Builders of handling machines need a compact AC servo motor, with a built-in absolute encoder, for an axis that starts and stops all day. It bolts on by its flange. The shaft is plain and may run into an oily gearbox; no brake or reduction gear is wanted. Neighbouring axes stand close, so nothing may project sideways or downward beyond the flange's square. The room is at up to 40 °C and is washed down.

Amplifier and cable sets exist. The plugs come from above and fit MIL-DTL-5015 receptacles: shell 22, arrangement 23 for power, and shell 20, arrangement 29 for the encoder. The amplifier supplies 5 V and a backup battery to the encoder.

We expect to sell 8,000 a year.

| Item | Target or limit |
|---|---|
| Output | 1 kW at 3000 rpm; 3.18 N m continuous, 7.95 N m peak; 4500 rpm at most |
| Amplifier | 190 V at most; 6.5 A continuous, 18.4 A peak |
| Rotor inertia | At most 2.0 kg cm² |
| Shaft load | 686 N radial at the middle of the usable length, and 196 N axial either way |
| Bearing life | 15,000 h at 3000 rpm with both loads |
| Position | 17 bits a turn, absolute; turns counted with mains off |
| Mounting | 100 mm square flange; pilot 95 h7, 3 mm high; four 9 mm holes on a 115 mm circle |
| Shaft end | 24 h6, 40 mm usable, ending 45 mm from the mounting face |
| Room | 165 mm behind the mounting face; 110 mm above the shaft's axis |
| Mass | At most 5 kg |
| Protection | IP65 |
| Works cost | At most €180 |

**Design reasoning**

**A rotor caught between inertia and length**

3.18 N m at 3000 rpm (314 rad/s) is 1.0 kW. The machine starts and stops all day, so inertia matters as much as torque. I choose a permanent-magnet rotor, 40 mm over its band, in a stack 46 mm long. At the mean gap radius of 20.25 mm the shear is 3.18 / (2π × 0.02025² × 0.046) = 27 kPa continuous and 67 kPa at peak. That is high for a closed motor without a fan, but the flange carries heat away.

At equal shear, torque goes with diameter squared times length. A 50 mm rotor could be 29 mm long, but its active part would have 1.56 times the inertia. Mine has about 0.85 kg cm² there and 0.8 in the rest of what turns, 1.65 in all; the fat one comes to about 2.1 and fails. A 32 mm rotor needs 72 mm of stack and pushes the motor from 147 to 173 mm behind the face, over the limit.

Ten poles face twelve teeth. Their common multiple gives 60 small cogging steps a turn, against 24 for eight poles, so I need no skew. Each tooth carries 78 turns of 0.7 mm wire, and each phase is two pairs of coils in parallel. With about 0.36 mWb a pole when warm, a phase makes 4.44 × 250 Hz × 156 turns × 0.933 × 0.36 mWb = 58 V at 3000 rpm. That means 3 × 58 / 314 = 0.55 N m/A, or 3.6 N m at 6.5 A. At 4500 rpm the line voltage is 58 × 1.5 × √3 = 151 V without load. Scaled from the 129 V that I estimate at the rated point, 6.5 A would take all 190 V there; the torque left at speed must be worked out, and the turns changed if it falls short. At 18.4 A the iron saturates; I estimate 8.4 N m, less 0.15 of drag.

A phase has about 0.62 Ω hot, so the copper loses 3 × 6.5² × 0.62 = 79 W. With iron and friction I estimate 130 W and a frame near 95 °C, so the insulation is class F. A touch at that heat burns, so the machine must not be released without a fixed guard, round its close-set axes together, that keeps hands off the motor and lets cooling air through.

The magnets are two neodymium rings, 3.15 mm thick, on silicone adhesive. Their 33.1 mm bore clears the 32.95 mm shaft, which grows only 0.05 mm on its way to the 150 °C cure, so it can't burst them. Peak torque shears the glue at 0.1 MPa. A glass band would hold a cracked ring, at about 6 MPa of the hundreds it bears.

**686 N on the end of the shaft**

The load acts 40.7 mm ahead of the front bearing's middle, and the bearings are 85 mm apart. The front one carries 686 × 125.7 / 85 = 1,014 N and the rear one 328 N. Three nested wave washers press the rear bearing forward with 3 × 75 = 225 N. This exceeds the 196 N thrust by 29 N, but two bearings each 0.12 mm narrow would cost 31 N. A fitted shim must be added; then an inward push never lets the shaft cross its end play. An outward pull adds to it: 421 N on the front bearing.

A 6206 (20.3 kN) then sees an equivalent load of about 1,350 N and lasts about 19,000 h. A 6205 would last about 9,000 h. The rear 6203 comes to about 28,000 h, and its 40 mm outside passes through the 41 mm stator, so the finished rotor goes in from the front.

A steel retainer clamps the front outer ring. The rear ring must slide, and an aluminium bore would open about 0.03 mm more than the ring when 70 °C warmer, so it runs in a pressed-in steel sleeve. The shaft is C45; bending stays near 10 MPa, at the shoulder of the 24 mm end as under the front bearing. Even a fivefold notch makes that 50 MPa, against some 250 that C45 bears in rotating bending, so the given end is ample.

**Keeping the load out of the angle**

One count in 17 bits is 48 µrad. With the disc on the motor's shaft, 0.01 mm of side movement at the 17.5 mm track would be 570 µrad, or 12 counts. The encoder is therefore a unit of its own, with a hub in two small preloaded bearings, aligned and calibrated on the bench. An Oldham coupling drives it and takes up side shift and end float. Its tongues lie 0.8 mm off centre, so it goes together one way only and the zero is kept. I pay for this with graded mouldings, picked 0.01 to 0.02 mm tight for no backlash, and with friction: I estimate that the coupling slides at 30 to 60 N, which the hub's bearings feel; this is to be tested. Hot mouldings creep too, and 0.01 mm of play costs 20 counts either way; if any shows, a sprung slider must replace them. A disc magnet lets the board count turns from the battery; the board's small parts, two magnetic latches among them, are not drawn.

**A case in slices**

A one-piece cast housing would need draft: at 1.5°, 1.5 mm a side over the 56.5 mm length of the stator's bore, all to be cut away. A plain tube has a constant section, so the frame is a 6063-T6 extrusion, 78 mm long, between two die-cast A380 brackets. A front bracket milled from a 100 × 100 × 24 mm block would start at 0.65 kg and lose over half as chips; at 8,000 a year the cost aim settles on casting. Frame and brackets weigh about 1 kg. In iron they would add some 1.7 kg and break the mass limit.

The corners are recessed beside the mounting holes, with about 1.2 mm round a 13 mm M8 head. The stack is shrunk in 0.1 mm tight. Aluminium outgrows it by 11 × 10⁻⁶ × 88 mm per degree, so the grip fades near 120 °C; a key, a set screw and epoxy hold it beyond that, with 20 MPa on the key at peak torque. The brackets' spigots, 86.99 and 87.99 mm, centre the rotor.

O-rings squeezed 23% close the case joints. Bonded seals close the three retainer screws that pierce the front. The oil seal runs at π × 0.03 × 75 = 7.1 m/s behind a thin lip, on a land that must be hardened; the model doesn't say so yet.

Sheets are stamped in a progressive die, insulators and coupling moulded, shaft and encoder hub turned and ground. Bearings, seals, magnets, receptacles and encoder optics are bought.

**Wires, assembly and service**

Three 1.25 mm² leads rise from the rear coil ends through a grommet into a die-cast terminal box, with a loop of slack so that the receptacle can be soldered and then screwed down. The earth lead has its own screw in the frame. Six encoder wires fold into the well under the second receptacle. No cable crosses the turning joint.

The wound stator goes into the hot frame from the rear, then the rear bracket with sleeve and springs. The rotor, already carrying the front bracket, slides in from the front on a jig, because the magnets pull sideways. Terminal box, encoder and cover follow. To take the encoder off, one lifts its receptacle, pulls the plug out through the well, and undoes four cover screws and two of the encoder's own; a new one needs its offset to the phases stored again.

**Check**

- Torque and current: to be tested; estimates are 3.6 N m at 6.5 A and 8.4 N m at 18.4 A, before drag.
- Speed and voltage: to be tested; at 4500 rpm without load I calculate 151 V with warm magnets and estimate 162 V with cold ones.
- Inertia: met, about 1.65 kg cm² against 2.0.
- Shaft loads: met for strength, with about 50 MPa at most at the shaft's notches and 1.3 MPa on the front bearing's seat. The shim that keeps an inward push from crossing the end play must still be added.
- Bearing life: met for fatigue, about 19,000 h against 15,000 at the worst bearing with the thrust pulling outward; without external thrust the front one reaches about 40,000 h. The grease's life in this heat is to be tested.
- Position: 17 bits to be tested. A track 0.002 mm off centre already costs 2.4 counts, hence the calibration. Counting turns with mains off is to be tested too; it stops while the cable, and so the battery, is unplugged.
- Mounting and receptacles: met, as given; the pilot's 94.98 mm lies within h7.
- Shaft end: met. A hub slides on for 40 mm, up to a shoulder that stops it short of the bracket. A relief groove there would take the last 3.2 mm and leave about 36 mm at full diameter, so the corner has a ground fillet of 0.4 mm instead, which a hub's own chamfer clears. The full diameter runs for 40 − 1 − 0.4 = 38.6 mm; the 1 mm is the chamfer, a lead-in that a shaft end's length customarily includes.
- Room: met; 147 mm of 165 behind the face, 96 mm of 110 above the axis, and within the flange's square.
- Mass: met, about 4 kg of 5.
- IP65 and the 40 °C room: to be tested. The encoder's board runs near 90 °C and needs parts rated for 125 °C. The front bearing's aluminium seat opens by about 0.05 mm when hot, so the retainer's clamp alone must stop the ring creeping.
- Safety to touch: missed until the machine has its fixed guard. The frame fills the flange's square, so a guard can't sit on the motor. Its distance, its openings and the air that it lets through have to be worked out from how the axes stand, which isn't given; the model doesn't have it.
- Cost: not costed, so the €180 isn't shown; parts and tooling must be priced before release. Die castings, the extruded frame, the stamped stack and standard bearings serve it; the separate encoder bearings work against it.

design.py (build123d, millimetres) builds the pieces and their assembly, and ends with product, the parts list, where each made piece names the folder of its shop programs. Its other words: bodies: what moves as one, the first standing still; joins: how the copies of a body hold; joints: a tree, each at 0 in the pose drawn; flexible: thin and springy; cables: drawn only; order: each copy with the way it comes from, and how far; show: about six seconds of the product at work; stands: false if it is held, hung or bolted down; mounted: what a wall, door or bench holds; part_of: the larger machine; in_place: wound, tied or threaded where it sits; yearly: how many are made in a year; spec: the ratings, loads, sizes and flows of such a product; drives: what moves each axis; tolerances: datums, sizes and fits that matter, by piece. Part 1 of 2:

FILE: design.py
"""AC servo motor, 1 kW at 3000 rpm, 100 mm flange, with a 17-bit absolute encoder.

Pieces on the motor's axis are built with z along it, toward the encoder, and y up.
A station (a name that ends in _AT) is a distance behind the flange's mounting face.
"""

import math
from functools import cache

from build123d import *


# Flange and front bracket
FLANGE, FLANGE_T, FLANGE_CORNERS, CORNER_R, FLANGE_EDGE = 100, 9, 135, 4, 0.6
PILOT_D, PILOT_H, PILOT_EDGE = 94.98, 3, 0.7  # 95 h7
MOUNT_PCD, MOUNT_HOLE = 115, 9
BOLT_SEAT_D, BOLT_SEAT = 16.8, 1  # sunk behind the flange, for an M8 cap screw with a small washer, ISO 7092
FRONT_L = 17.5
SHAFT_HOLE, LIP_T = 31, 1.5
FRONT_WALL, FRONT_HUB_D, FRONT_RIM_D, BRIDGE_D, BRIDGE_CORE = 4, 69, 84.6, 13, 9.6
SHOULDER_CORES = [[(47.2, 11), (44.3, 29.7), (36.8, 29.7)], [(25, 39.8), (25, 47.6), (10, 47.6)]]  # outside the O-ring
CORNER_CORE, CORNER_CORE_D, CORNER_CORE_L = (29.2, 38.5), 3.8, 11.4  # beside each case screw
HUB_CORE_R, HUB_CORE_W, HUB_CORE_ARC = 26.8, 4, 72  # three pockets between seal and bearing shoulder
RETAINER_PCD, RETAINER_SINK_D, RETAINER_SINK = 71, 12, 8.2
CASE_PCD, CASE_ANGLE, CASE_SINK_D, CASE_SINK, CASE_HOLE = 106, 33, 8.5, 6.5, 4.3
AXIS_H = FLANGE / 2

# Frame
FRAME_L, SIDE_H, SIDE_CROWN, SIDE_R, EDGE_R = 78, 64, 49.9, 140, 1.2
FLAT_W, RECESS_R = 66, 8.5
GROOVE_W, GROOVE_DEPTH, GROOVE_PITCH, SIDE_GROOVE, TOP_GROOVE = 1.6, 1.4, 4.3, 20, 22.4
STATOR_D, FRONT_REGISTER, EXTRUDED_BORE = 88, 87, 85.6  # the step between the two bores is the stack's shoulder
WINDOW_W, WINDOW_L = 13, 5.4  # way for the power leads, just behind the stack
EARTH_X, EARTH_AT = -13, 65
CASE_THREAD, BOX_THREAD = 11, 6.5  # tapped depths

# Case joints: each spigot centres its piece before the dowel meets its hole
SPIGOT_L, LONG_SPIGOT_L, REGISTER_PLAY = 3.4, 4.4, 0.04
FRAME_PLAY = 0.01  # H7/h6: these two spigots centre the rotor in the stator and square the shaft to the flange
CORD, CORD_SEAT, CORD_ROOM = 1.5, 1.15, 2.1  # O-ring, squeezed 23% between faces
DOWEL_D, DOWEL_TIGHT, DOWEL_LOOSE, DOWEL_OUT = 2.5, 2.48, 2.6, 2
CASE_DOWEL, CASE_DOWEL_L = (10.5, -47), 8
ENCODER_DOWEL, ENCODER_DOWEL_L = (-37.5, 26), 12
LEAD_IN, REGISTER_EDGE = 0.5, 0.3

# Rear bracket
REAR_L, REAR_PLATE, REAR_CORNER, SADDLE_W, SADDLE_H, NOTCH_W = 12, 5, 27.4, 38, 49, 9
REAR_HUB_D, REAR_RIM_D, REAR_WALL, REAR_ROOM, RIB_T = 53, 85, 3.4, 79, 3
SLEEVE_D, SLEEVE_TIGHT, SLEEVE_FLANGE_D, SLEEVE_FLANGE_T, SLEEVE_HOLE, SLEEVE_LIP = 45, 0.07, 48, 1, 31, 2  # steel seat of the sliding bearing

# Encoder base and cover
OCTAGON, OCTAGON_CORNER, OCTAGON_R = 86.4, 28.2, 3
BASE_L, COVER_L, COVER_FLANGE, COVER_LUG, CUP_D = 7, 32.5, 7, 2.5, 80.4
PEDESTAL_W, PEDESTAL_H, PEDESTAL_NOSE = 39.8, 59.5, 6
COVER_SCREW = (29.2, 35.2)
REGISTER_D, RECESS_L, BASE_RECESS, BASE_FLOOR, COVER_WALL = 75, 3.8, 4.8, 7.6, 3
BASE_SCREW, BASE_SINK_D, BASE_SINK, BASE_HOLE = (37.5, 26), 6, 3.4, 17
COVER_THREAD, BASE_THREAD, POST_THREAD, PEDESTAL_THREAD = 7.7, 7.3, 7.3, 8.2
POST_R, POST_D, BASE_HUB_D, TOWER_D, TOWER_SLOT = 28, 6.5, 25, 9.6, 4.4
SHROUD_D, SHROUD_T, SHROUD_GAP = 63.2, 2, 0.5  # with the board as its lid it shuts in all that turns

# Terminal box: rows of (height, half width, front corner, rear) about the receptacle's axis
BOX_H, BOX_BULGE, BOX_R = 22, 3, 1.5
BOX_ROWS = [(0, 21, -29.5, 22.5), (BOX_H / 2, 20.75, -28.4, 22.15), (BOX_H, 20.5, -26.3, 21.8)]
PAD_H = 0.8  # the raised seat under each receptacle
BOX_WALL, PILLAR_D = 2.5, 10.2
GASKET_T, GASKET_SET, GASKET_WEB = 1.9, 1.5, 3.2  # as moulded and as squeezed between machined faces
FOOT_D = 5.4  # a bare foot round each screw stops the gasket's squeeze and earths the box on the frame
GROMMET_L, GROMMET_POCKET, LEAD_D, LEAD_PITCH = 6.8, 3, 2, 3.6

# Receptacles to MIL-DTL-5015, shells 22 (1 3/8-18 UNEF) and 20 (1 1/4-18 UNEF); body is the barrel behind the flange, well its hole, ring the O-ring's bore, inset what its seat is narrower
POWER = dict(at=71, seat=FLANGE / 2 + GASKET_SET + BOX_H + PAD_H, top=96, flange=41, inset=1.4, flange_t=2.7, pitch=31.75, thread=34.9, bore=30.6, body=31.75, well=32.5, ring=34, pin=2.4, pin_down=2.5)
SIGNAL = dict(at=127.5, seat=PEDESTAL_H + PAD_H, top=81, flange=38.1, inset=0.4, flange_t=2.3, pitch=29.4, thread=31.75, bore=27.5, body=28.6, well=31.6, ring=32, pin=1.6, pin_down=5.7)
THREAD_PITCH, SHELL_LIP, FLANGE_HOLE, FLANGE_R = 25.4 / 18, 2.6, 3.2, 4
BODY_L, BODY_WALL, CUP_L, INSERT_H = 7, 2, 4, 3  # behind and within the shells
BOX_WASHER_T = 2.5

# Shaft and bearings
SHAFT_D, SHAFT_END, SHAFT_USABLE, CENTRE_D = 23.99, 45, 40, 4.5  # 24 h6
SHAFT_FILLET = 0.4  # ground at the end's shoulder; a hub's own chamfer clears it
LAND_D = 29.98  # 30 h7, under the oil seal
FRONT_BEARING, FRONT_BEARING_AT = (30, 62, 16), 7.7  # 6206
REAR_BEARING, REAR_BEARING_AT = (17, 40, 12), 94.7  # 6203, which passes through the stator
SEAT_TIGHT, BORE_PLAY = 0.01, 0.02  # k5 on the shaft, H7 in the housings
OIL_SEAL = (30, 45, 7)
CLIP = dict(groove=28.6, slot=1.6, t=1.5, back=3.5, lug=5, lug_w=4, gap=4.2, hole=2)  # DIN 471
COLLAR_D, NECK_D, STUB_D, STUB_END_AT = 35.6, 22, 10, 110.4
RELIEF_W, RELIEF = 1.6, 0.2
WAVE, WAVES = dict(outer=39.6, inner=33.2, t=0.5, high=1.8), 3  # nested; 43 N/mm each and 3.55 high when free: 225 N in all, more than the rated thrust
RETAINER_T, RETAINER_LIP, RETAINER_BORE, RETAINER_D, RETAINER_LUG, RETAINER_PLAY = 5, 2.5, 55, 74, 11, 0.2

# Rotor: two ring magnets with 10 poles, magnetised on the finished rotor in a fixture that the coupling's slot clocks
MAGNET_ROWS, MAGNET_BORE, ROTOR_D, BAND_D = 2, 33.1, 39.4, 40
CORE_D, CORE_PLAY, RING_L, RING_EDGE = 33, 0.05, 4, 0.3

# Stator: 12 teeth, needle-wound with 78 turns of 0.7 wire; each phase is two pairs of neighbouring coils in parallel, star connected
SLOTS, SHEETS, SHEET_T, STACK_AT, STATOR_TIGHT = 12, 92, 0.5, 39, 0.1
STATOR_BORE, TOOTH_W, SLOT_FLOOR, SLOT_NECK, SLOT_MOUTH, TIP_ANGLE, SLOT_R = 41, 5.5, 39.5, 22.8, 2.6, 55, 0.6
KEY_W, KEY_L, KEY_PLAY, KEY_DEPTH, KEY_R, KEY_AT = 6, 14, 0.04, 1.4, 0.3, 62  # DIN 6885 A, between frame and stack
STOP_X, STOP_D, STOP_L, STOP_TIP = 9.6, 3, 8, 41.2  # a set screw behind the stack keeps it on its shoulder; its hole lies clear of the box gasket's land
LINER_T, LINER_R, LINER_TIP, LINER_PLAY, LINER_OUT = 0.25, 0.5, 1.9, 0.02, 2.9  # with the liner's edge, over 3 mm of creepage to the stack
END_T, END_D, CROWN_R, GUARD_T, FENCE_W = 3, 82.6, 0.8, 1.3, 9
COIL_FROM, COIL_TO, LANE_W = 23.5, 38, 2.4  # the lane between two coils passes a needle 1.7 wide, and then takes the wedge's blade
WEDGE_HEAD, WEDGE_BLADE, WEDGE_OUT = 4.8, 1, 5
STACK_L = SHEETS * SHEET_T
HALF_PITCH = math.radians(180 / SLOTS)

# Encoder: a unit that runs in two bearings of its own, aligned on the bench, and driven through an Oldham coupling
COUPLING_D, COUPLING_WEB, COUPLING_PLAY = 13.4, 1.2, 0.4
TONGUE_W, TONGUE_H, TONGUE_OFF, DRIVE_SLOT = 2, 2.4, 0.8, 2.5  # the slots are H7; off centre, so that it goes together one way only
TONGUE_TIGHT, TONGUE_EDGE = 0.015, 0.2  # the mouldings are graded, and picked 0.01 to 0.02 tight: a push fit that slides and has no backlash
WAIST_L, WAIST_W = 6, 1.5  # only the ends of a tongue bear in its slot
HUB_BEARING, HUB_BEARING_AT, SHIM_T = (10, 19, 5), 117, 0.5  # 6800
HUB_JOURNAL = HUB_BEARING[0] + 0.002  # j5, so that the thin rings keep their play
HUB_WAVE = dict(outer=18.6, inner=15.3, t=0.25, high=1)  # 1.8 high when free: 25 N between the two outer rings
HUB_CLIP = dict(groove=9.6, slot=1.1, t=1, back=1.8, lug=3.3, lug_w=3, gap=2.4, hole=1.5)  # DIN 471
HUB_STEP_D, HUB_STEP_L, HUB_FLANGE_D, HUB_FLANGE_T, HUB_PILOT_L = 12.4, 0.5, 23, 1.5, 1.3
DISC_D, DISC_BORE, DISC_PLAY, DISC_T, TRACK_R, DISC_GAP = 42, 16, 0.3, 1, 17.5, 0.4  # the play is room to centre the track, and an elastic glue line
ARRAY, GRATING = (5, 5, 0.9), (4.6, 4.6, 0.5)
BOARD_D, BOARD_T = 64, 1.6
PIN_L, PIN_OUT, PIN_R, PIN_BOSS_D, PIN_LOOSE = 8, 2.6, 28.5, 6, 2.55  # two dowels locate the board
COUNT_MAGNET_D, COUNT_MAGNET_T, MAGNET_POCKET = 9.9, 2, 10
LAMP_D, LAMP_L, LAMP_LENS, LAMP_LEGS, LAMP_SEAT, LAMP_DEPTH = 5.9, 6, 0.8, 2.54, 6, 5.5
LAMP_PADS_R, LAMP_PAD_PITCH = 27, 2
SOCKET_Y, SOCKET, PLUG, PLUG_PITCH = 24.5, (15.9, 7.6, 5.5), (13.8, 6.9, 4.4), 2

# Die castings
STOCK, FACE_STOCK = 0.5, 0.25  # the mounting face keeps its dense skin
OUTER_DRAFT, INNER_DRAFT, DEEP_DRAFT, ROOT_R = 1.5, 3, 2, 0.6

FRONT_SPIGOT, REAR_SPIGOT, REGISTER_SPIGOT = FRONT_REGISTER - FRAME_PLAY, STATOR_D - FRAME_PLAY, REGISTER_D - REGISTER_PLAY
BASE_DOWEL_OUT = ENCODER_DOWEL_L - BASE_L - DOWEL_OUT  # toward the long spigot

# Stations
REAR_AT = FRONT_L + FRAME_L
BASE_AT = REAR_AT + REAR_L
COVER_AT = BASE_AT + BASE_L
STACK_END_AT = STACK_AT + STACK_L
WINDOW_AT = STACK_END_AT + WINDOW_L / 2
STOP_AT = STACK_END_AT + STOP_D / 2 + 0.1
COLLAR_AT = FRONT_BEARING_AT + FRONT_BEARING[2]
RETAINER_AT = COLLAR_AT + RETAINER_LIP - RETAINER_T
SLEEVE_AT = REAR_BEARING_AT - LEAD_IN
WAVE_AT = REAR_BEARING_AT + REAR_BEARING[2]
COUPLING_AT = STUB_END_AT + COUPLING_PLAY + COUPLING_WEB / 2
HUB_AT = 2 * COUPLING_AT - STUB_END_AT
HUB_WAVE_AT = HUB_BEARING_AT + HUB_BEARING[2]
HUB_STEP_AT = HUB_WAVE_AT + HUB_WAVE["high"] + HUB_BEARING[2]
DISC_AT = HUB_STEP_AT + HUB_STEP_L + HUB_FLANGE_T
HUB_END_AT = DISC_AT + HUB_PILOT_L
BOARD_AT = DISC_AT + DISC_T + DISC_GAP + GRATING[2] + ARRAY[2]

PITCH = {3: 0.5, 4: 0.7, 5: 0.8}
CLEARANCE = {3: 3.4, 4: 4.5, 5: 5.5}
UP, DOWN = (Align.CENTER, Align.CENTER, Align.MIN), (Align.CENTER, Align.CENTER, Align.MAX)
FLIP = Rot(0, 180, 0)


def polar(radius, angle):
    return radius * math.cos(math.radians(angle)), radius * math.sin(math.radians(angle))


def four(x, y):
    return [(x, y), (-x, y), (-x, -y), (x, -y)]


def lean(depth, angle=INNER_DRAFT):
    return depth * math.tan(math.radians(angle))


MOUNT_HOLES = four(*polar(MOUNT_PCD / 2, 45))
CASE_HOLES = four(*polar(CASE_PCD / 2, 90 - CASE_ANGLE))
RETAINER_ANGLES = (90, 210, 330)
RETAINER_HOLES = [polar(RETAINER_PCD / 2, a) for a in RETAINER_ANGLES]
COVER_HOLES = four(*COVER_SCREW)
BASE_HOLES = four(*BASE_SCREW)[::2]
POST_ANGLES = (30, 150, 270)
POSTS = [polar(POST_R, a) for a in POST_ANGLES]
PIN_ANGLES = (205, 335)
PINS = [polar(PIN_R, a) for a in PIN_ANGLES]
POWER_HOLES = four(POWER["pitch"] / 2, POWER["pitch"] / 2)
SIGNAL_HOLES = four(SIGNAL["pitch"] / 2, SIGNAL["pitch"] / 2)
POWER_PINS = [polar(9, 315 - 45 * k) for k in range(6)]  # A to F; the brake's places G and H stay empty
SIGNAL_PINS = [polar(8.3, 180 + 360 / 11 * k) for k in (0, 1, -2, -3)] + [polar(4.3, a) for a in (128, 32)]


# Shapes that several pieces use

def profile(points, plane=Plane.XZ):
    """A closed outline; a point's third number rounds that corner."""
    with BuildSketch(plane) as sketch:
        Polygon(*[p[:2] for p in points], align=None)
        for x, y, *radius in points:
            if radius:
                fillet(sketch.vertices().sort_by_distance((x, y, 0))[0], radius[0])
    return sketch.sketch


def bore(d, depth):
    """A plain hole, down from z = 0."""
    return Solid.make_cylinder(d / 2, depth, Plane((0, 0, -depth)))


def tap_drill_depth(d, depth):
    return depth + 2 * PITCH[d]


def tapped(d, depth):
    """A blind metric thread with its drilled run-out, down from z = 0."""
    return bore(d, depth) + bore(d - PITCH[d], tap_drill_depth(d, depth))


def core_pin(d, depth):
    """A cored hole with its draft, down from z = 0."""
    return Solid.make_cone(d / 2 - lean(depth), d / 2, depth, Plane((0, 0, -depth)))


def dowel_hole(depth):
    """The countersunk hole that a dowel slides into, down from z = 0."""
    return bore(DOWEL_LOOSE, depth) + Solid.make_cone(DOWEL_LOOSE / 2, DOWEL_LOOSE / 2 + LEAD_IN, LEAD_IN, Plane((0, 0, -LEAD_IN)))


def crown(y):
    """How far the crowned side stands out at the height y."""
    return SIDE_CROWN - SIDE_R + math.sqrt(SIDE_R**2 - y**2)


def case_outline(plane):
    """The section that frame and brackets share: flat above and below, crowned sides, recessed corners."""
    with BuildSketch(plane) as sketch:
        x, y, flat = crown(SIDE_H / 2), SIDE_H / 2, FLAT_W / 2
        with BuildLine():
            for s in (1, -1):
                ThreePointArc((s * x, -s * y), (s * SIDE_CROWN, 0), (s * x, s * y))
                Polyline(*[(s * a, s * b) for a, b in ((x, y), (flat, y), (flat, FLANGE / 2), (-flat, FLANGE / 2), (-flat, y), (-x, y))])
        make_face()
        corners = sketch.vertices().sort_by_distance((0, 0, 0))
        fillet(corners[:4], RECESS_R)
        fillet(corners[4:], EDGE_R)
    return sketch.sketch


def octagon(plane, corner=OCTAGON_CORNER):
    half = OCTAGON / 2
    right = [(corner, -half), (half, -corner), (half, corner), (corner, half)]
    return profile([(s * x, s * y, OCTAGON_R) for s in (1, -1) for x, y in right], plane)


def screw_notches(places, floor, height):
    """Drafted bays for screw heads, open toward the corners."""
    with BuildPart() as bays:
        with BuildSketch(Plane.XY.offset(floor + height)):
            for x, y in places:
                with Locations(Location((x, y), math.degrees(math.atan2(math.copysign(1, y), math.copysign(1, x))))):
                    with Locations((NOTCH_W / 2, 0)):
                        SlotCenterToCenter(NOTCH_W, NOTCH_W)
        extrude(amount=-height, taper=OUTER_DRAFT)
    return bays.part


def around_spigot(d, face, way, length=SPIGOT_L):
    """What is turned off a joint face that has a spigot; way is +1 if the spigot points to +z."""
    r, far = d / 2, FLANGE_CORNERS
    points = [(far, 0), (r, 0), (r, length - LEAD_IN), (r - LEAD_IN, length), (r - 4, length), (r - 4, length + 1), (far, length + 1)]
    return profile([(x, face + way * z) for x, z in points])


def register_points(d, depth):
    """A spigot's bore with the O-ring's recess at its mouth, as (radius, depth) from the face inward."""
    r = d / 2
    return [(r + CORD_ROOM, 0), (r + CORD_ROOM, CORD_SEAT), (r + REGISTER_EDGE, CORD_SEAT), (r, CORD_SEAT + REGISTER_EDGE), (r, depth)]


def register(d, depth, face, way):
    return profile([(r, face + way * z) for r, z in [(0, 0), *register_points(d, depth), (0, depth)]])


def pad(shell, plane):
    """The raised seat that a receptacle's flange is screwed down on, metal to metal."""
    with BuildSketch(plane) as sketch:
        RectangleRounded(shell["flange"] - shell["inset"], shell["flange"] - shell["inset"], FLANGE_R)
    return sketch.sketch


def ring_recess(shell):
    """The diameter of the recess for the O-ring under a receptacle."""
    return shell["ring"] + 2 * CORD + 0.2


def roots(part, radius, z):
    """The round inside corner at the foot of a spigot."""
    return part.edges().filter_by(GeomType.CIRCLE).filter_by(lambda e: abs(e.radius - radius) < 0.01 and abs(e.arc_center.Z - z) < 0.01)


def skim(z, way):
    """The stock on a face."""
    return Solid.make_cylinder(FLANGE_CORNERS, 2 * STOCK, Plane((0, 0, z), z_dir=(0, 0, way)))


# Case

BRIDGE_FLOOR = RETAINER_SINK - PILOT_H + 2.5
FRONT_HUB_END = FRONT_L + SPIGOT_L  # 0.3 short of the retainer, so that its lip clamps even the narrowest outer ring
FRONT_BORE = [((FRONT_BEARING[1] + BORE_PLAY) / 2 + LEAD_IN, FRONT_HUB_END), ((FRONT_BEARING[1] + BORE_PLAY) / 2, FRONT_HUB_END - LEAD_IN),
              ((FRONT_BEARING[1] + BORE_PLAY) / 2, FRONT_BEARING_AT), (OIL_SEAL[1] / 2 + LEAD_IN, FRONT_BEARING_AT), (OIL_SEAL[1] / 2, FRONT_BEARING_AT - 1.5),
              (OIL_SEAL[1] / 2, LIP_T - PILOT_H), (SHAFT_HOLE / 2, LIP_T - PILOT_H), (SHAFT_HOLE / 2, -PILOT_H)]


@cache
def front_bracket_casting():
    top, nose, parting = FRONT_HUB_END + STOCK, -PILOT_H - FACE_STOCK, Plane.XY.offset(-FACE_STOCK)
    with BuildPart() as casting:
        with BuildSketch(parting) as flange:
            Rectangle(FLANGE, FLANGE)
            Circle(FLANGE_CORNERS / 2, mode=Mode.INTERSECT)
            fillet(flange.vertices(), CORNER_R)
        extrude(amount=FLANGE_T + FACE_STOCK, taper=OUTER_DRAFT)
        fillet(casting.edges().group_by(Axis.Z)[-1], FLANGE_EDGE)
        with Locations(*[(x, y, FLANGE_T) for x, y in MOUNT_HOLES]):
            add(core_pin(MOUNT_HOLE - STOCK, FLANGE_T + FACE_STOCK) + core_pin(BOLT_SEAT_D, BOLT_SEAT), mode=Mode.SUBTRACT)
        extrude(case_outline(parting), amount=FRONT_L + FACE_STOCK + STOCK, taper=OUTER_DRAFT)
        pilot, spigot = PILOT_D / 2 + FACE_STOCK + 0.1, FRONT_REGISTER / 2 + STOCK
        revolve(profile([(0, nose), (pilot - 0.1, nose), (pilot + 0.1, -FACE_STOCK), (spigot + 0.1, -FACE_STOCK),
                         (spigot + 0.1, FRONT_L + STOCK), (spigot - 0.1, top), (0, top)]), axis=Axis.Z)
        fillet(roots(casting, pilot + 0.1, -FACE_STOCK) + roots(casting, spigot + 0.1, FRONT_L + STOCK), ROOT_R)
        with BuildSketch(Plane.XY.offset(top)) as pockets:  # three pockets, with a bridge at each retainer screw
            Circle(FRONT_RIM_D / 2)
            Circle(FRONT_HUB_D / 2 - STOCK, mode=Mode.SUBTRACT)
            with PolarLocations((RETAINER_PCD - BRIDGE_D) / 2 + STOCK, 3, RETAINER_ANGLES[0]):
                SlotCenterToCenter(BRIDGE_D, BRIDGE_D, mode=Mode.SUBTRACT)
            fillet(pockets.vertices(), 1.8)
        extrude(amount=FRONT_WALL - PILOT_H - top, taper=DEEP_DRAFT, mode=Mode.SUBTRACT)
        fillet(casting.edges().filter_by_position(Axis.Z, FRONT_WALL - PILOT_H - 0.01, FRONT_WALL - PILOT_H + 0.01), 1)
        seal, seat, web, step = OIL_SEAL[1] / 2 - 0.3, FRONT_BEARING[1] / 2 - 0.25, LIP_T - PILOT_H + STOCK, FRONT_BEARING_AT + STOCK
        revolve(profile([(0, web), (seal - lean(step - web), web, 1), (seal, step), (seat - lean(top - step), step, 1), (seat, top), (0, top)]), axis=Axis.Z, mode=Mode.SUBTRACT)
        with BuildSketch(Plane.XY.offset(step)):
            for a in RETAINER_ANGLES:
                SlotArc(Edge.make_circle(HUB_CORE_R, start_angle=a + 60 - HUB_CORE_ARC / 2, end_angle=a + 60 + HUB_CORE_ARC / 2), HUB_CORE_W)
        extrude(amount=FRONT_WALL - PILOT_H - step, taper=DEEP_DRAFT, mode=Mode.SUBTRACT)
        with Locations(*[Pos(x, y, -FACE_STOCK) * FLIP for x, y in CASE_HOLES]):
            add(core_pin(CASE_SINK_D - 2 * STOCK, CASE_SINK + FACE_STOCK - STOCK), mode=Mode.SUBTRACT)
        with Locations(*[Pos(x, y, nose) * FLIP for x, y in RETAINER_HOLES]):
            add(core_pin(RETAINER_SINK_D - 2 * FACE_STOCK, RETAINER_SINK), mode=Mode.SUBTRACT)
        with Locations(*[(*polar((FRONT_RIM_D - BRIDGE_CORE) / 2 - 0.1, a), top) for a in RETAINER_ANGLES]):  # each bridge is hollow over its screw
            add(core_pin(BRIDGE_CORE, top - BRIDGE_FLOOR), mode=Mode.SUBTRACT)
        for corners, floor in zip(SHOULDER_CORES, (FRONT_WALL - 0.5, FLANGE_T - 1)):  # the shoulders are cored
            for sx, sy in four(1, 1):
                mouth = profile([(sx * x, sy * y, 1.3) for x, y in corners], Plane.XY.offset(FRONT_L + STOCK))
                extrude(mouth, amount=FRONT_L + STOCK - floor, dir=(0, 0, -1), taper=DEEP_DRAFT, mode=Mode.SUBTRACT)
        with Locations(*[(x, y, FRONT_L + STOCK) for x, y in four(*CORNER_CORE)]):
            add(core_pin(CORNER_CORE_D, CORNER_CORE_L), mode=Mode.SUBTRACT)
        with Locations(*[(x, y, FRONT_L + STOCK) for x, y in CASE_HOLES]):
            add(core_pin(CASE_HOLE - 2 * STOCK, FRONT_L - CASE_SINK - 1.5), mode=Mode.SUBTRACT)
    return casting.part


def make_front_bracket():
    with BuildPart() as bracket:
        add(front_bracket_casting())
        revolve(profile([(0, -PILOT_H - 1), (FLANGE, -PILOT_H - 1), (FLANGE, 0), (PILOT_D / 2, 0), (PILOT_D / 2, PILOT_EDGE - PILOT_H), (PILOT_D / 2 - PILOT_EDGE, -PILOT_H), (0, -PILOT_H)]),
                axis=Axis.Z, mode=Mode.SUBTRACT)
        revolve(around_spigot(FRONT_SPIGOT, FRONT_L, 1), axis=Axis.Z, mode=Mode.SUBTRACT)
        add(skim(FRONT_HUB_END, 1), mode=Mode.SUBTRACT)
        revolve(profile([(0, FRONT_HUB_END), *FRONT_BORE, (0, -PILOT_H)]), axis=Axis.Z, mode=Mode.SUBTRACT)
        with Locations(*[Pos(x, y, 0) * FLIP for x, y in MOUNT_HOLES]):
            add(bore(MOUNT_HOLE, FLANGE_T), mode=Mode.SUBTRACT)
        with Locations(*[Pos(x, y, 0) * FLIP for x, y in CASE_HOLES]):
            add(bore(CASE_SINK_D, CASE_SINK) + bore(CASE_HOLE, FRONT_L), mode=Mode.SUBTRACT)
        with Locations(*[Pos(x, y, -PILOT_H) * FLIP for x, y in RETAINER_HOLES]):
            add(bore(RETAINER_SINK_D, RETAINER_SINK) + bore(CLEARANCE[5], PILOT_H + FRONT_HUB_END), mode=Mode.SUBTRACT)
        with Locations((*CASE_DOWEL, FRONT_L)):
            add(dowel_hole(DOWEL_OUT + 1), mode=Mode.SUBTRACT)
    return bracket.part


def frame_section(stock=0):
    """The extrusion, with its cooling grooves; stock lies on the face under the terminal box."""
    with BuildSketch() as section:
        add(case_outline(Plane.XY))
        if stock:
            with Locations((0, FLANGE / 2)):
                Rectangle(2 * TOP_GROOVE - GROOVE_W, 2 * stock)
        for k in range(3):
            y = SIDE_GROOVE + k * GROOVE_PITCH
            with Locations(*four(crown(y), y)):
                RectangleRounded(2 * GROOVE_DEPTH, GROOVE_W, 0.5, mode=Mode.SUBTRACT)
        for k in range(2):
            with Locations(*four(TOP_GROOVE + k * GROOVE_PITCH, FLANGE / 2)):
                RectangleRounded(GROOVE_W, 2 * GROOVE_DEPTH, 0.5, mode=Mode.SUBTRACT)
        Circle(EXTRUDED_BORE / 2, mode=Mode.SUBTRACT)
    return section.sketch


def on_top(x, station, origin, height=FLANGE / 2):
    """The place of a hole that goes down from above, in a piece whose z = 0 lies at the station origin."""
    return Location(Plane((-x, height, station - origin), x_dir=(1, 0, 0), z_dir=(0, 1, 0)))


def make_frame():
    with BuildPart() as frame:
        extrude(frame_section(), amount=FRAME_L)
        revolve(register(FRONT_REGISTER, STACK_AT - FRONT_L, 0, 1), axis=Axis.Z, mode=Mode.SUBTRACT)
        revolve(register(STATOR_D, REAR_AT - STACK_AT, FRAME_L, -1), axis=Axis.Z, mode=Mode.SUBTRACT)
        for end in (FLIP, Pos(0, 0, FRAME_L)):
            with Locations(*[Pos(x, y) * end for x, y in CASE_HOLES]):
                add(tapped(4, CASE_THREAD), mode=Mode.SUBTRACT)
            with Locations(Pos(*CASE_DOWEL) * end):
                add(bore(DOWEL_TIGHT, CASE_DOWEL_L - DOWEL_OUT + 1), mode=Mode.SUBTRACT)
        with BuildSketch(Plane(on_top(0, WINDOW_AT, FRONT_L))):
            SlotOverall(WINDOW_W, WINDOW_L)
        with BuildSketch(Plane(on_top(0, KEY_AT, FRONT_L))):
            SlotOverall(KEY_L + 2 * KEY_PLAY, KEY_W + KEY_PLAY, rotation=90)
        extrude(amount=-10, mode=Mode.SUBTRACT)
        with Locations(*[on_top(x, POWER["at"] + y, FRONT_L) for x, y in POWER_HOLES]):
            add(tapped(3, BOX_THREAD), mode=Mode.SUBTRACT)
        with Locations(on_top(EARTH_X, EARTH_AT, FRONT_L)):
            add(bore(4, 10), mode=Mode.SUBTRACT)
        with Locations(on_top(STOP_X, STOP_AT, FRONT_L)):
            add(bore(STOP_D, 10), mode=Mode.SUBTRACT)
    return frame.part


REAR_END, REAR_HUB_END = REAR_L + LONG_SPIGOT_L, SLEEVE_AT + SLEEVE_FLANGE_T - REAR_AT
REAR_BORE = [(SLEEVE_D / 2 + LEAD_IN, REAR_HUB_END), (SLEEVE_D / 2, REAR_HUB_END + 2 * LEAD_IN), (SLEEVE_D / 2, REAR_END)]


@cache
def rear_bracket_casting():
    parting, nose, top = Plane.XY.offset(-STOCK), -SPIGOT_L - STOCK, REAR_END + STOCK
    front, rear = STATOR_D / 2 + STOCK, REGISTER_D / 2 + STOCK
    rim, hub, seat, floor, mouth = REAR_RIM_D / 2, REAR_HUB_D / 2, SLEEVE_D / 2 - 0.25, REAR_END - REAR_WALL, REAR_HUB_END - STOCK
    ledge = REAR_L - REAR_WALL + STOCK
    with BuildPart() as room:
        revolve(profile([(0, nose), (rim, nose), (rim - lean(ledge - nose), ledge, 1.5), (rear - 4, ledge, 1), (rear - 4.2, floor, 1.5), (hub + lean(floor - mouth), floor, 1.5),
                         (hub, mouth), (seat, mouth), (seat - lean(floor - mouth, DEEP_DRAFT), floor, 1), (0, floor)]), axis=Axis.Z)
        with BuildSketch(Plane.XY.offset(top)):  # it keeps a wall behind the octagon's flats, clear of the coil ends
            with PolarLocations(REAR_ROOM / 2, 3, 180, 270):
                Rectangle(10, 40, align=(Align.MIN, Align.CENTER))
        extrude(amount=REAR_PLATE / 2 - top, taper=INNER_DRAFT, mode=Mode.SUBTRACT)
    with BuildPart() as casting:
        extrude(octagon(parting, REAR_CORNER), amount=REAR_L + 2 * STOCK, taper=OUTER_DRAFT)
        with BuildSketch(parting):  # the saddle between terminal box and encoder
            with Locations((0, SADDLE_H)):
                RectangleRounded(SADDLE_W, 12, 1.5, align=(Align.CENTER, Align.MAX))
        extrude(amount=REAR_L + 2 * STOCK, taper=OUTER_DRAFT)
        add(screw_notches(CASE_HOLES, REAR_PLATE, REAR_L), mode=Mode.SUBTRACT)
        extrude(case_outline(parting), amount=REAR_PLATE + STOCK, taper=OUTER_DRAFT)
        revolve(profile([(0, nose), (front - 0.1, nose), (front + 0.1, -STOCK), (rear + 0.1, -STOCK), (rear + 0.1, REAR_L + STOCK), (rear - 0.1, top), (0, top)]), axis=Axis.Z)
        fillet(roots(casting, front + 0.1, -STOCK) + roots(casting, rear + 0.1, REAR_L + STOCK), ROOT_R)
        add(room.part, mode=Mode.SUBTRACT)
        with BuildSketch(Plane.XY.offset(floor + STOCK)):  # ribs from hub to rim
            with PolarLocations(hub + 4.5, 6, 0):
                Rectangle(11, RIB_T + 2 * lean(8))
        extrude(amount=-3.5, taper=INNER_DRAFT)
    return casting.part


def make_rear_bracket():
    with BuildPart() as bracket:
        add(rear_bracket_casting())
        revolve(around_spigot(REAR_SPIGOT, 0, -1), axis=Axis.Z, mode=Mode.SUBTRACT)
        revolve(around_spigot(REGISTER_SPIGOT, REAR_L, 1, LONG_SPIGOT_L), axis=Axis.Z, mode=Mode.SUBTRACT)
        add(skim(REAR_END, 1), mode=Mode.SUBTRACT)
        revolve(profile([(0, -SPIGOT_L), (REAR_HUB_D / 2 + 1, -SPIGOT_L), (REAR_HUB_D / 2 + 1, REAR_HUB_END), *REAR_BORE, (0, REAR_END)]), axis=Axis.Z, mode=Mode.SUBTRACT)
        with Locations(*[(x, y, REAR_PLATE) for x, y in CASE_HOLES]):
            add(bore(CASE_HOLE, REAR_PLATE), mode=Mode.SUBTRACT)
        with Locations(Pos(*CASE_DOWEL) * FLIP):
            add(dowel_hole(DOWEL_OUT + 0.7), mode=Mode.SUBTRACT)
        with Locations(*[(x, y, REAR_L) for x, y in COVER_HOLES]):
            add(tapped(4, COVER_THREAD), mode=Mode.SUBTRACT)
        with Locations(*[(x, y, REAR_L) for x, y in BASE_HOLES]):
            add(tapped(3, BASE_THREAD), mode=Mode.SUBTRACT)
        with Locations((*ENCODER_DOWEL, REAR_L)):
            add(dowel_hole(BASE_DOWEL_OUT + 1), mode=Mode.SUBTRACT)
    return bracket.part


SLEEVE_FLOOR = WAVE_AT + WAVE["high"] + (WAVES - 1) * WAVE["t"] - SLEEVE_AT
SLEEVE_L = SLEEVE_FLOOR + SLEEVE_LIP
SLEEVE_OUTSIDE = [((SLEEVE_D + SLEEVE_TIGHT) / 2 - LEAD_IN, SLEEVE_L), ((SLEEVE_D + SLEEVE_TIGHT) / 2, SLEEVE_L - 2 * LEAD_IN), ((SLEEVE_D + SLEEVE_TIGHT) / 2, SLEEVE_FLANGE_T),
                  (SLEEVE_FLANGE_D / 2, SLEEVE_FLANGE_T), (SLEEVE_FLANGE_D / 2, 0)]
SLEEVE_BORE = [((REAR_BEARING[1] + BORE_PLAY) / 2 + LEAD_IN, 0), ((REAR_BEARING[1] + BORE_PLAY) / 2, LEAD_IN), ((REAR_BEARING[1] + BORE_PLAY) / 2, SLEEVE_FLOOR),
               (SLEEVE_HOLE / 2, SLEEVE_FLOOR), (SLEEVE_HOLE / 2, SLEEVE_L)]


def make_bearing_sleeve():
    """Its flange stops on the bracket's hub, and its lip is the seat of the wave washers; the bore is sized once it is pressed in."""
    with BuildPart() as sleeve:
        revolve(profile([*SLEEVE_OUTSIDE, *SLEEVE_BORE]), axis=Axis.Z)
    return sleeve.part


POST_H, TOWER_H, BASE_SHOULDER = BOARD_AT - BASE_AT, HUB_STEP_AT - BASE_AT, HUB_BEARING_AT - SHIM_T - BASE_AT
SHROUD_H = POST_H - SHROUD_GAP
BASE_BORE = [((HUB_BEARING[1] + BORE_PLAY) / 2 + REGISTER_EDGE, TOWER_H), ((HUB_BEARING[1] + BORE_PLAY) / 2, TOWER_H - REGISTER_EDGE),
             ((HUB_BEARING[1] + BORE_PLAY) / 2, BASE_SHOULDER), (BASE_HOLE / 2, BASE_SHOULDER)]


@cache
def encoder_base_casting():
    spigot, ring_top, shroud = REGISTER_D / 2 + STOCK, BASE_L + SPIGOT_L + STOCK, SHROUD_D / 2
    flare = lean(SHROUD_H - BASE_FLOOR, DEEP_DRAFT)
    with BuildPart() as chamber:
        revolve(profile([(0, BASE_FLOOR), (shroud - SHROUD_T - flare, BASE_FLOOR), (shroud - SHROUD_T, SHROUD_H), (0, SHROUD_H)]), axis=Axis.Z)
        with BuildSketch(Plane.XY.offset(BASE_FLOOR)):  # posts and dowel bosses stand in the shroud's wall
            for radius, width, angles in ((POST_R, POST_D, POST_ANGLES), (PIN_R, PIN_BOSS_D, PIN_ANGLES)):
                with Locations(*[Location(polar(radius + width / 2, a), a) for a in angles]):
                    SlotCenterToCenter(width, width + 2 * flare)
        extrude(amount=SHROUD_H - BASE_FLOOR, taper=DEEP_DRAFT, mode=Mode.SUBTRACT)
    with BuildPart() as casting:
        extrude(octagon(Plane.XY.offset(-STOCK)), amount=BASE_L + 2 * STOCK, taper=OUTER_DRAFT)
        revolve(profile([(0, BASE_L), (spigot + 0.1, BASE_L), (spigot - 0.1, ring_top), (spigot - 3.3, ring_top), (spigot - 3.5, BASE_FLOOR, 0.8),
                         (shroud + lean(SHROUD_H - BASE_FLOOR, OUTER_DRAFT), BASE_FLOOR, 0.8), (shroud, SHROUD_H), (0, SHROUD_H)]), axis=Axis.Z)
        add(chamber.part, mode=Mode.SUBTRACT)
        with Locations(*[(x, y, SHROUD_H) for x, y in POSTS]):
            Cone(POST_D / 2 - 0.1, POST_D / 2 - 0.2, SHROUD_GAP + STOCK, align=UP)
        with BuildSketch(Plane.XY.offset(BASE_FLOOR)) as hub:  # the bearings' hub, and on its side the lamp's tower
            flare = lean(TOWER_H - BASE_FLOOR, DEEP_DRAFT)
            Circle(BASE_HUB_D / 2 + flare)
            with Locations((TRACK_R / 2, 0)):
                SlotCenterToCenter(TRACK_R, TOWER_D + 2 * flare)
            fillet(hub.vertices().filter_by(lambda v: 0 < v.X < TRACK_R - 1), 1.5)
        extrude(amount=TOWER_H - BASE_FLOOR, taper=DEEP_DRAFT)
        with BuildSketch(Plane.XY.offset(TOWER_H)):  # the slot for the lamp's wires
            with Locations((TRACK_R + TOWER_D / 3, 0)):
                SlotCenterToCenter(2 * TOWER_D / 3, TOWER_SLOT)
        extrude(amount=BASE_FLOOR - TOWER_H, taper=DEEP_DRAFT, mode=Mode.SUBTRACT)
        seat, step = HUB_BEARING[1] / 2 - 0.25, BASE_SHOULDER + STOCK
        revolve(profile([(0, BASE_FLOOR), (BASE_HOLE / 2 - 1.2, BASE_FLOOR, 1), (BASE_HOLE / 2 - 1, step), (seat - lean(TOWER_H - step, DEEP_DRAFT), step, 0.6), (seat, TOWER_H), (0, TOWER_H)]),
                axis=Axis.Z, mode=Mode.SUBTRACT)
        revolve(profile([(0, -STOCK), (REGISTER_D / 2 - 0.3, -STOCK), (REGISTER_D / 2 - 0.7, BASE_RECESS - STOCK, 1), (0, BASE_RECESS - STOCK)]), axis=Axis.Z, mode=Mode.SUBTRACT)
    return casting.part


def make_encoder_base():
    with BuildPart() as base:
        add(encoder_base_casting())
        add([skim(0, -1), skim(POST_H, 1)], mode=Mode.SUBTRACT)
        revolve(register(REGISTER_D, BASE_RECESS, 0, 1), axis=Axis.Z, mode=Mode.SUBTRACT)
        revolve(around_spigot(REGISTER_SPIGOT, BASE_L, 1), axis=Axis.Z, mode=Mode.SUBTRACT)
        revolve(profile([(0, TOWER_H), *BASE_BORE, (BASE_HOLE / 2, 0), (0, 0)]), axis=Axis.Z, mode=Mode.SUBTRACT)
        with Locations((0, 0, BASE_L)):
            with Locations(*COVER_HOLES):
                add(bore(CLEARANCE[4], BASE_L), mode=Mode.SUBTRACT)
            with Locations(*BASE_HOLES):
                add(bore(BASE_SINK_D, BASE_SINK) + bore(CLEARANCE[3], BASE_L), mode=Mode.SUBTRACT)
            with Locations(ENCODER_DOWEL):
                add(bore(DOWEL_TIGHT, BASE_L), mode=Mode.SUBTRACT)
        with Locations(*[(x, y, POST_H) for x, y in POSTS]):
            add(tapped(3, POST_THREAD), mode=Mode.SUBTRACT)
        with Locations(*[(x, y, SHROUD_H) for x, y in PINS]):
            add(bore(DOWEL_TIGHT, PIN_L - PIN_OUT + 1), mode=Mode.SUBTRACT)
        with Locations((TRACK_R, 0, TOWER_H)):
            add(bore(LAMP_SEAT, LAMP_DEPTH), mode=Mode.SUBTRACT)
    return base.part


NOSE_FLOOR = OCTAGON / 2 + STOCK  # the pedestal reaches forward over the encoder base


@cache
def cover_room():
    inner, end = REGISTER_D / 2 - 0.3, COVER_L - COVER_WALL
    with BuildPart() as room:
        revolve(profile([(0, -STOCK), (inner, -STOCK), (inner - lean(end, 2), end, 2), (0, end)]), axis=Axis.Z)
    return room.part


@cache
def pedestal_room():
    """The well under the receptacle; its front stops above the register."""
    with BuildPart() as room:
        with Locations(on_top(0, SIGNAL["at"], COVER_AT, SIGNAL["seat"] + STOCK)):
            add(Solid.make_cone(SIGNAL["well"] / 2 - lean(30, OUTER_DRAFT), SIGNAL["well"] / 2, 30, Plane((0, 0, -30))))
        ledge = NOSE_FLOOR + COVER_WALL
        extrude(profile([(25, -PEDESTAL_NOSE), (ledge, -PEDESTAL_NOSE), (ledge, RECESS_L + 1.5, 1), (25, RECESS_L + 2.5)], Plane.YZ), amount=PEDESTAL_W, both=True, mode=Mode.SUBTRACT)
    return room.part


@cache
def encoder_cover_casting():
    half, top = PEDESTAL_W / 2, PEDESTAL_H
    side = [(half - lean(PEDESTAL_NOSE, 2), -PEDESTAL_NOSE, 1.2), (half, -STOCK), (half - lean(COVER_L, 1), COVER_L - 0.3, 1.5)]
    with BuildPart() as pedestal:
        extrude(profile([*side, *[(-x, *rest) for x, *rest in side[::-1]]], Plane.XZ.offset(-top)), amount=top - CUP_D / 2 + 10, dir=(0, -1, 0))
        extrude(profile([(0, -STOCK), (NOSE_FLOOR, -STOCK), (NOSE_FLOOR + lean(PEDESTAL_NOSE, 2), -PEDESTAL_NOSE), (0, -PEDESTAL_NOSE)], Plane.YZ), amount=PEDESTAL_W, both=True, mode=Mode.SUBTRACT)
    with BuildPart() as casting:
        extrude(octagon(Plane.XY.offset(-STOCK)), amount=COVER_FLANGE + STOCK, taper=OUTER_DRAFT)
        add(screw_notches(COVER_HOLES, COVER_LUG, COVER_FLANGE), mode=Mode.SUBTRACT)
        revolve(profile([(0, -STOCK), (CUP_D / 2, -STOCK), (CUP_D / 2 - lean(COVER_L, 1.2), COVER_L, 1), (0, COVER_L)]), axis=Axis.Z)
        add(pedestal.part)
        extrude(pad(SIGNAL, Plane(on_top(0, SIGNAL["at"], COVER_AT, PEDESTAL_H))), amount=PAD_H + STOCK, taper=INNER_DRAFT)
        add([cover_room(), pedestal_room()], mode=Mode.SUBTRACT)
    return casting.part


def make_encoder_cover():
    with BuildPart() as cover:
        add(encoder_cover_casting())
        with Locations((0, NOSE_FLOOR - 0.1, 0)):
            Box(FLANGE, FLANGE, 2 * STOCK, align=(Align.CENTER, Align.MAX, Align.MAX), mode=Mode.SUBTRACT)
        with Locations((0, SIGNAL["seat"], 0)):
            Box(FLANGE, 4 * STOCK, FLANGE, align=(Align.CENTER, Align.MIN, Align.CENTER), mode=Mode.SUBTRACT)
        revolve(register(REGISTER_D, RECESS_L, 0, 1), axis=Axis.Z, mode=Mode.SUBTRACT)
        with Locations(*[(x, y, COVER_LUG) for x, y in COVER_HOLES]):
            add(bore(CLEARANCE[4], COVER_LUG), mode=Mode.SUBTRACT)
        with Locations(Pos(*ENCODER_DOWEL) * FLIP):
            add(dowel_hole(DOWEL_OUT + 1), mode=Mode.SUBTRACT)
        with Locations(on_top(0, SIGNAL["at"], COVER_AT, SIGNAL["seat"])):
            add(bore(ring_recess(SIGNAL), CORD_SEAT), mode=Mode.SUBTRACT)
            with Locations(*SIGNAL_HOLES):
                add(tapped(3, PEDESTAL_THREAD), mode=Mode.SUBTRACT)
    return cover.part


def box_outline(height, half, front, rear, inset=0):
    """The terminal box in plan: straight sides and back, a bulged front."""
    half, front, rear = half - inset, front + inset, rear - inset
    with BuildSketch(Plane.XY.offset(height)) as sketch:
        with BuildLine():
            Polyline((half, front), (half, rear), (-half, rear), (-half, front))
            ThreePointArc((-half, front), (0, front - BOX_BULGE), (half, front))
        make_face()
        fillet(sketch.vertices(), BOX_R)
    return sketch.sketch


BOX_TOP = BOX_H + PAD_H


@cache
def box_room():
    ceiling = BOX_H - BOX_WALL
    with BuildPart() as room:
        loft([box_outline(-STOCK, *BOX_ROWS[0][1:], BOX_WALL), box_outline(ceiling, *BOX_ROWS[-1][1:], BOX_WALL + STOCK)], ruled=True)
        fillet(room.edges().group_by(Axis.Z)[-1], 0.8)
        with BuildSketch(Plane.XY.offset(ceiling)):  # pillars for the four long screws, tied to the walls
            for x, y in POWER_HOLES:
                out = (math.copysign(PILLAR_D / 2, x), max(math.copysign(PILLAR_D / 2, y), 0))
                with Locations((x + out[0], y + out[1])):
                    RectangleRounded(2 * PILLAR_D, PILLAR_D + 2 * out[1], PILLAR_D / 2 - 0.1)
        extrude(amount=-ceiling - STOCK, taper=DEEP_DRAFT, mode=Mode.SUBTRACT)
        with Locations((0, 0, ceiling)):
            Cone(POWER["well"] / 2 + 0.3, POWER["well"] / 2, BOX_TOP + STOCK - ceiling, align=UP)
    return room.part


@cache
def terminal_box_casting():
    with BuildPart() as casting:
        loft([box_outline(-STOCK, *BOX_ROWS[0][1:]), *[box_outline(*row) for row in BOX_ROWS[1:]]])
        fillet(casting.edges().group_by(Axis.Z)[-1], 0.6)
        extrude(pad(POWER, Plane.XY.offset(BOX_H)), amount=PAD_H + STOCK, taper=INNER_DRAFT)
        add(box_room(), mode=Mode.SUBTRACT)
        with Locations(*[(x, y, -STOCK) for x, y in POWER_HOLES]):
            add(core_pin(FOOT_D + 2 * STOCK, GASKET_SET))
    return casting.part


def make_terminal_box():
    with BuildPart() as box:
        add(terminal_box_casting())
        add([skim(BOX_TOP, 1), skim(-GASKET_SET, -1)], mode=Mode.SUBTRACT)
        with BuildSketch():  # the gasket's face, round the feet
            Circle(FLANGE / 2)
            with Locations(*POWER_HOLES):
                Circle(FOOT_D / 2, mode=Mode.SUBTRACT)
        extrude(amount=-GASKET_SET, mode=Mode.SUBTRACT)
        with Locations((0, 0, BOX_TOP)):
            add(bore(ring_recess(POWER), CORD_SEAT), mode=Mode.SUBTRACT)
            with Locations(*POWER_HOLES):
                add(bore(CLEARANCE[3], BOX_TOP + GASKET_SET), mode=Mode.SUBTRACT)
    return box.part


def make_box_gasket():
    """Its grommet lines the frame's window through the whole wall, and grips the three leads."""
    window = (0, WINDOW_AT - POWER["at"])
    with BuildPart() as gasket:
        with BuildSketch():
            add(box_outline(*BOX_ROWS[0]))
            add(box_outline(*BOX_ROWS[0], GASKET_WEB), mode=Mode.SUBTRACT)
            with Locations(*POWER_HOLES):
                Circle(PILLAR_D / 2 - 0.3)
                Circle(FOOT_D / 2 + 0.1, mode=Mode.SUBTRACT)
            with Locations(window):
                RectangleRounded(POWER["pitch"] - FOOT_D - 1, WINDOW_L + 3, 1)
        extrude(amount=GASKET_T)
        with BuildSketch():
            with Locations(window):
                SlotOverall(WINDOW_W - 0.1, WINDOW_L - 0.1)
        extrude(amount=-GROMMET_L, taper=0.5)
        with BuildSketch(Plane.XY.offset(-GROMMET_L)):  # room for the leads to bend away
            with Locations(window):
                SlotCenterToCenter(2 * LEAD_PITCH, LEAD_D + 1.5)
        extrude(amount=GROMMET_POCKET, taper=INNER_DRAFT, mode=Mode.SUBTRACT)
        with Locations(window):
            with GridLocations(LEAD_PITCH, 1, 3, 1):
                Hole(LEAD_D / 2)
    return gasket.part


# Shaft and rotor

def shaft_points(stock=0):
    """The outline from the output end to the encoder end, without grooves; stock lies on what is ground."""
    out, land, core, stub = SHAFT_D / 2 + stock, LAND_D / 2 + stock, (CORE_D - CORE_PLAY) / 2 + stock, STUB_D / 2
    front, rear = (FRONT_BEARING[0] + SEAT_TIGHT) / 2 + stock, (REAR_BEARING[0] + SEAT_TIGHT) / 2 + stock
    shoulder, core_end = SHAFT_USABLE - SHAFT_END, STACK_END_AT + RING_L + LEAD_IN
    return [(out - stock - 1, -SHAFT_END), (out, 1 + stock - SHAFT_END), (out, shoulder, SHAFT_FILLET), (land - stock - 0.8, shoulder), (land, shoulder + 1.2 + 1.5 * stock),
            (land, FRONT_BEARING_AT - CLIP["slot"]), (front, FRONT_BEARING_AT), (front, COLLAR_AT), (COLLAR_D / 2, COLLAR_AT),
            (COLLAR_D / 2, STACK_AT - RING_L), (core, STACK_AT - RING_L), (core, core_end - LEAD_IN - stock), (core - stock - LEAD_IN, core_end), (NECK_D / 2, core_end),
            (NECK_D / 2, REAR_BEARING_AT), (rear, REAR_BEARING_AT), (rear, WAVE_AT - stock), (rear - stock - LEAD_IN, WAVE_AT + LEAD_IN), (stub, WAVE_AT + LEAD_IN),
            (stub, STUB_END_AT - REGISTER_EDGE), (stub - REGISTER_EDGE, STUB_END_AT)]


# Grooves as (station, width, diameter): the circlip's, and a run-out for the grinding wheel at each shoulder inside the motor
SHAFT_GROOVES = [(FRONT_BEARING_AT - CLIP["slot"], CLIP["slot"], CLIP["groove"]),
                 (COLLAR_AT - RELIEF_W, RELIEF_W, FRONT_BEARING[0] - 2 * RELIEF), (STACK_AT - RING_L, RELIEF_W, CORE_D - 2 * RELIEF),
                 (REAR_BEARING_AT, RELIEF_W, REAR_BEARING[0] - 2 * RELIEF)]
CENTRE_PILOT, CENTRE_DEPTH, STUB_CENTRE_D = 2, 5, 5

def drive_slot():
    """The slot across a shaft's end that takes a tongue of the coupling, down from z = 0."""
    return Solid.make_box(2 * STUB_D, TONGUE_W, DRIVE_SLOT, Plane((-STUB_D, TONGUE_OFF - TONGUE_W / 2, -DRIVE_SLOT)))


def make_shaft():
    with BuildPart() as shaft:
        revolve(profile([(0, -SHAFT_END), *shaft_points(), (0, STUB_END_AT)]), axis=Axis.Z)
        for station, width, d in SHAFT_GROOVES:
            revolve(profile([(d / 2, station), (COLLAR_D, station), (COLLAR_D, station + width), (d / 2, station + width)]), axis=Axis.Z, mode=Mode.SUBTRACT)
        for end, d in ((Pos(0, 0, -SHAFT_END) * FLIP, CENTRE_D), (Pos(0, 0, STUB_END_AT), STUB_CENTRE_D)):
            with Locations(end):
                add(bore(CENTRE_PILOT, CENTRE_DEPTH), mode=Mode.SUBTRACT)
                Cone(0, d / 2, d / 2 / math.tan(math.radians(30)), align=DOWN, mode=Mode.SUBTRACT)  # 60 degree centre
        with Locations((0, 0, STUB_END_AT)):
            add(drive_slot(), mode=Mode.SUBTRACT)
    return shaft.part


def make_balance_ring():
    with BuildPart() as ring:
        Cylinder(ROTOR_D / 2, RING_L, align=UP)
        Cylinder(CORE_D / 2, RING_L, align=UP, mode=Mode.SUBTRACT)
        chamfer(ring.edges().filter_by(GeomType.CIRCLE), RING_EDGE)
    return ring.part


def tube(bore_d, outer_d, length, edge=0):
    with BuildPart() as ring:
        Cylinder(outer_d / 2, length, align=UP)
        Cylinder(bore_d / 2, length, align=UP, mode=Mode.SUBTRACT)
        if edge:
            chamfer(ring.edges().filter_by(GeomType.CIRCLE), edge)
    return ring.part


def make_magnet():
    return tube(MAGNET_BORE, ROTOR_D, STACK_L / MAGNET_ROWS, RING_EDGE)


def make_magnet_band():
    return tube(ROTOR_D + 0.04, BAND_D, STACK_L + RING_L)


RETAINER_RECESS = FRONT_BEARING[1] + RETAINER_PLAY


def make_bearing_retainer():
    """It is recessed over the bearing, which centres it, and so stands 3 mm clear of the coil ends."""
    with BuildPart() as retainer:
        with BuildSketch() as plate:
            Circle(RETAINER_D / 2)
            with PolarLocations(RETAINER_PCD / 2, 3, RETAINER_ANGLES[0]):
                Circle(RETAINER_LUG / 2)
            fillet(plate.vertices().filter_by(lambda v: abs(math.hypot(v.X, v.Y) - RETAINER_D / 2) < 0.01 and abs(v.Y) > 1), 2.5)
            Circle(RETAINER_BORE / 2, mode=Mode.SUBTRACT)
        extrude(amount=RETAINER_T)
        Cylinder(RETAINER_RECESS / 2, RETAINER_T - RETAINER_LIP, align=UP, mode=Mode.SUBTRACT)
        with Locations(*RETAINER_HOLES):
            Hole(5 / 2)
    return retainer.part


# Stator

def slot_half(s, inset=0):
    """Half the width of a slot between parallel teeth, s from the axis."""
    return s * math.tan(HALF_PITCH) - (TOOTH_W / 2 + inset) / math.cos(HALF_PITCH)


def slot_points():
    """One slot about the x axis, from its mouth round to its mouth."""
    lip = SLOT_NECK - (slot_half(SLOT_NECK) - SLOT_MOUTH / 2) / math.tan(math.radians(TIP_ANGLE))
    side = [(STATOR_BORE / 2 - 2, SLOT_MOUTH / 2), (lip, SLOT_MOUTH / 2), (SLOT_NECK, slot_half(SLOT_NECK), SLOT_R), (SLOT_FLOOR, slot_half(SLOT_FLOOR), SLOT_R)]
    return [(x, -y, *r) for x, y, *r in side] + side[::-1]


def toothed_ring(outer_d, bore_d):
    with BuildSketch() as ring:
        Circle(outer_d / 2)
        Circle(bore_d / 2, mode=Mode.SUBTRACT)
        with PolarLocations(0, SLOTS, 180 / SLOTS):
            add(profile(slot_points(), Plane.XY), mode=Mode.SUBTRACT)
    return ring.sketch


KEY_FLOOR = STATOR_D / 2 - KEY_DEPTH
KEYWAY = [(x, KEY_FLOOR + KEY_DEPTH + y, KEY_R) for x, y in four((KEY_W + KEY_PLAY) / 2, KEY_DEPTH)]


def make_lamination():
    with BuildPart() as sheet:
        extrude(toothed_ring(STATOR_D + STATOR_TIGHT, STATOR_BORE), amount=SHEET_T)
        extrude(profile(KEYWAY, Plane.XY), amount=SHEET_T, mode=Mode.SUBTRACT)  # behind a tooth; it also clocks the sheets for stacking
    return sheet.part


def make_stator_key():
    with BuildPart() as key:
        with BuildSketch():
            SlotOverall(KEY_L, KEY_W)
        extrude(amount=KEY_W)
        chamfer(key.edges().filter_by(Plane.XY), KEY_R)
    return key.part


COIL_W, COIL_L = TOOTH_W + 2 * (LINER_PLAY + LINER_T), STACK_L + 2 * (END_T + CROWN_R)


def coil_build(x):
    """How thick a coil lies on its tooth, x from the axis: it fills the slot up to the needle's lane."""
    return x * math.tan(HALF_PITCH) - LANE_W / 2 / math.cos(HALF_PITCH) - COIL_W / 2


def make_end_insulator():
    """It slips over the ends of the slot liners, which locate it and stand nearly as high as its teeth."""
    inner, outer = COIL_FROM - 0.2 - GUARD_T, SLOT_FLOOR + 0.1
    with BuildPart() as tooth:
        extrude(profile([(TOOTH_W / 2, END_T - 0.1), (TOOTH_W / 2, END_T + CROWN_R, CROWN_R), (-TOOTH_W / 2, END_T + CROWN_R, CROWN_R), (-TOOTH_W / 2, END_T - 0.1)], Plane.YZ.offset(COIL_FROM - 0.6)),
                amount=COIL_TO - COIL_FROM + 1, dir=(1, 0, 0))  # the wire bends over this rounded crown
        with BuildSketch(Plane.XY.offset(END_T)):  # the guard that keeps the coil on its tooth
            with Locations((inner, 0)):
                Rectangle(GUARD_T, TOOTH_W, align=(Align.MIN, Align.CENTER))
        extrude(amount=CROWN_R + coil_build(COIL_FROM) + 0.8, taper=1)
    with BuildPart() as insulator:
        extrude(toothed_ring(END_D, STATOR_BORE + 0.6), amount=END_T)
        with PolarLocations(0, SLOTS):
            add(tooth.part)
        with BuildSketch(Plane.XY.offset(END_T)):  # fences between the coils' corners and the case
            with PolarLocations(outer, SLOTS, 180 / SLOTS):
                Rectangle(GUARD_T, FENCE_W, align=(Align.MIN, Align.CENTER))
        extrude(amount=CROWN_R + coil_build(COIL_TO) + 0.2, taper=1)
        with BuildSketch():  # each tooth is cored from the stack's side
            with PolarLocations((COIL_FROM + COIL_TO) / 2, SLOTS):
                SlotOverall(COIL_TO - COIL_FROM, TOOTH_W - 3)
        extrude(amount=END_T + CROWN_R - 1.6, taper=1, mode=Mode.SUBTRACT)
    return insulator.part


def liner_points(inset):
    """The corners of a line that runs inset from the slot's walls, from one tip to the other."""
    tip = math.radians(TIP_ANGLE)
    shift = inset / math.cos((tip - HALF_PITCH) / 2)
    neck = SLOT_NECK + shift * math.sin((tip + HALF_PITCH) / 2)
    end = (SLOT_NECK - LINER_TIP * math.cos(tip) + inset * math.sin(tip), slot_half(SLOT_NECK) - LINER_TIP * math.sin(tip) - inset * math.cos(tip))
    side = [end, (neck, slot_half(neck, inset)), (SLOT_FLOOR - inset, slot_half(SLOT_FLOOR - inset, inset))]
    return [(x, -y) for x, y in side] + side[::-1]


LINER_L = STACK_L + 2 * LINER_OUT


def make_slot_liner():
    rounded = lambda points, r: [points[0], *[(*p, r) for p in points[1:-1]], points[-1]]
    outer, inner = rounded(liner_points(LINER_PLAY), LINER_R + LINER_T), rounded(liner_points(LINER_PLAY + LINER_T), LINER_R)
    with BuildPart() as liner:
        extrude(profile(outer + inner[::-1], Plane.XY), amount=LINER_L, dir=(0, 0, 1))
    return liner.part
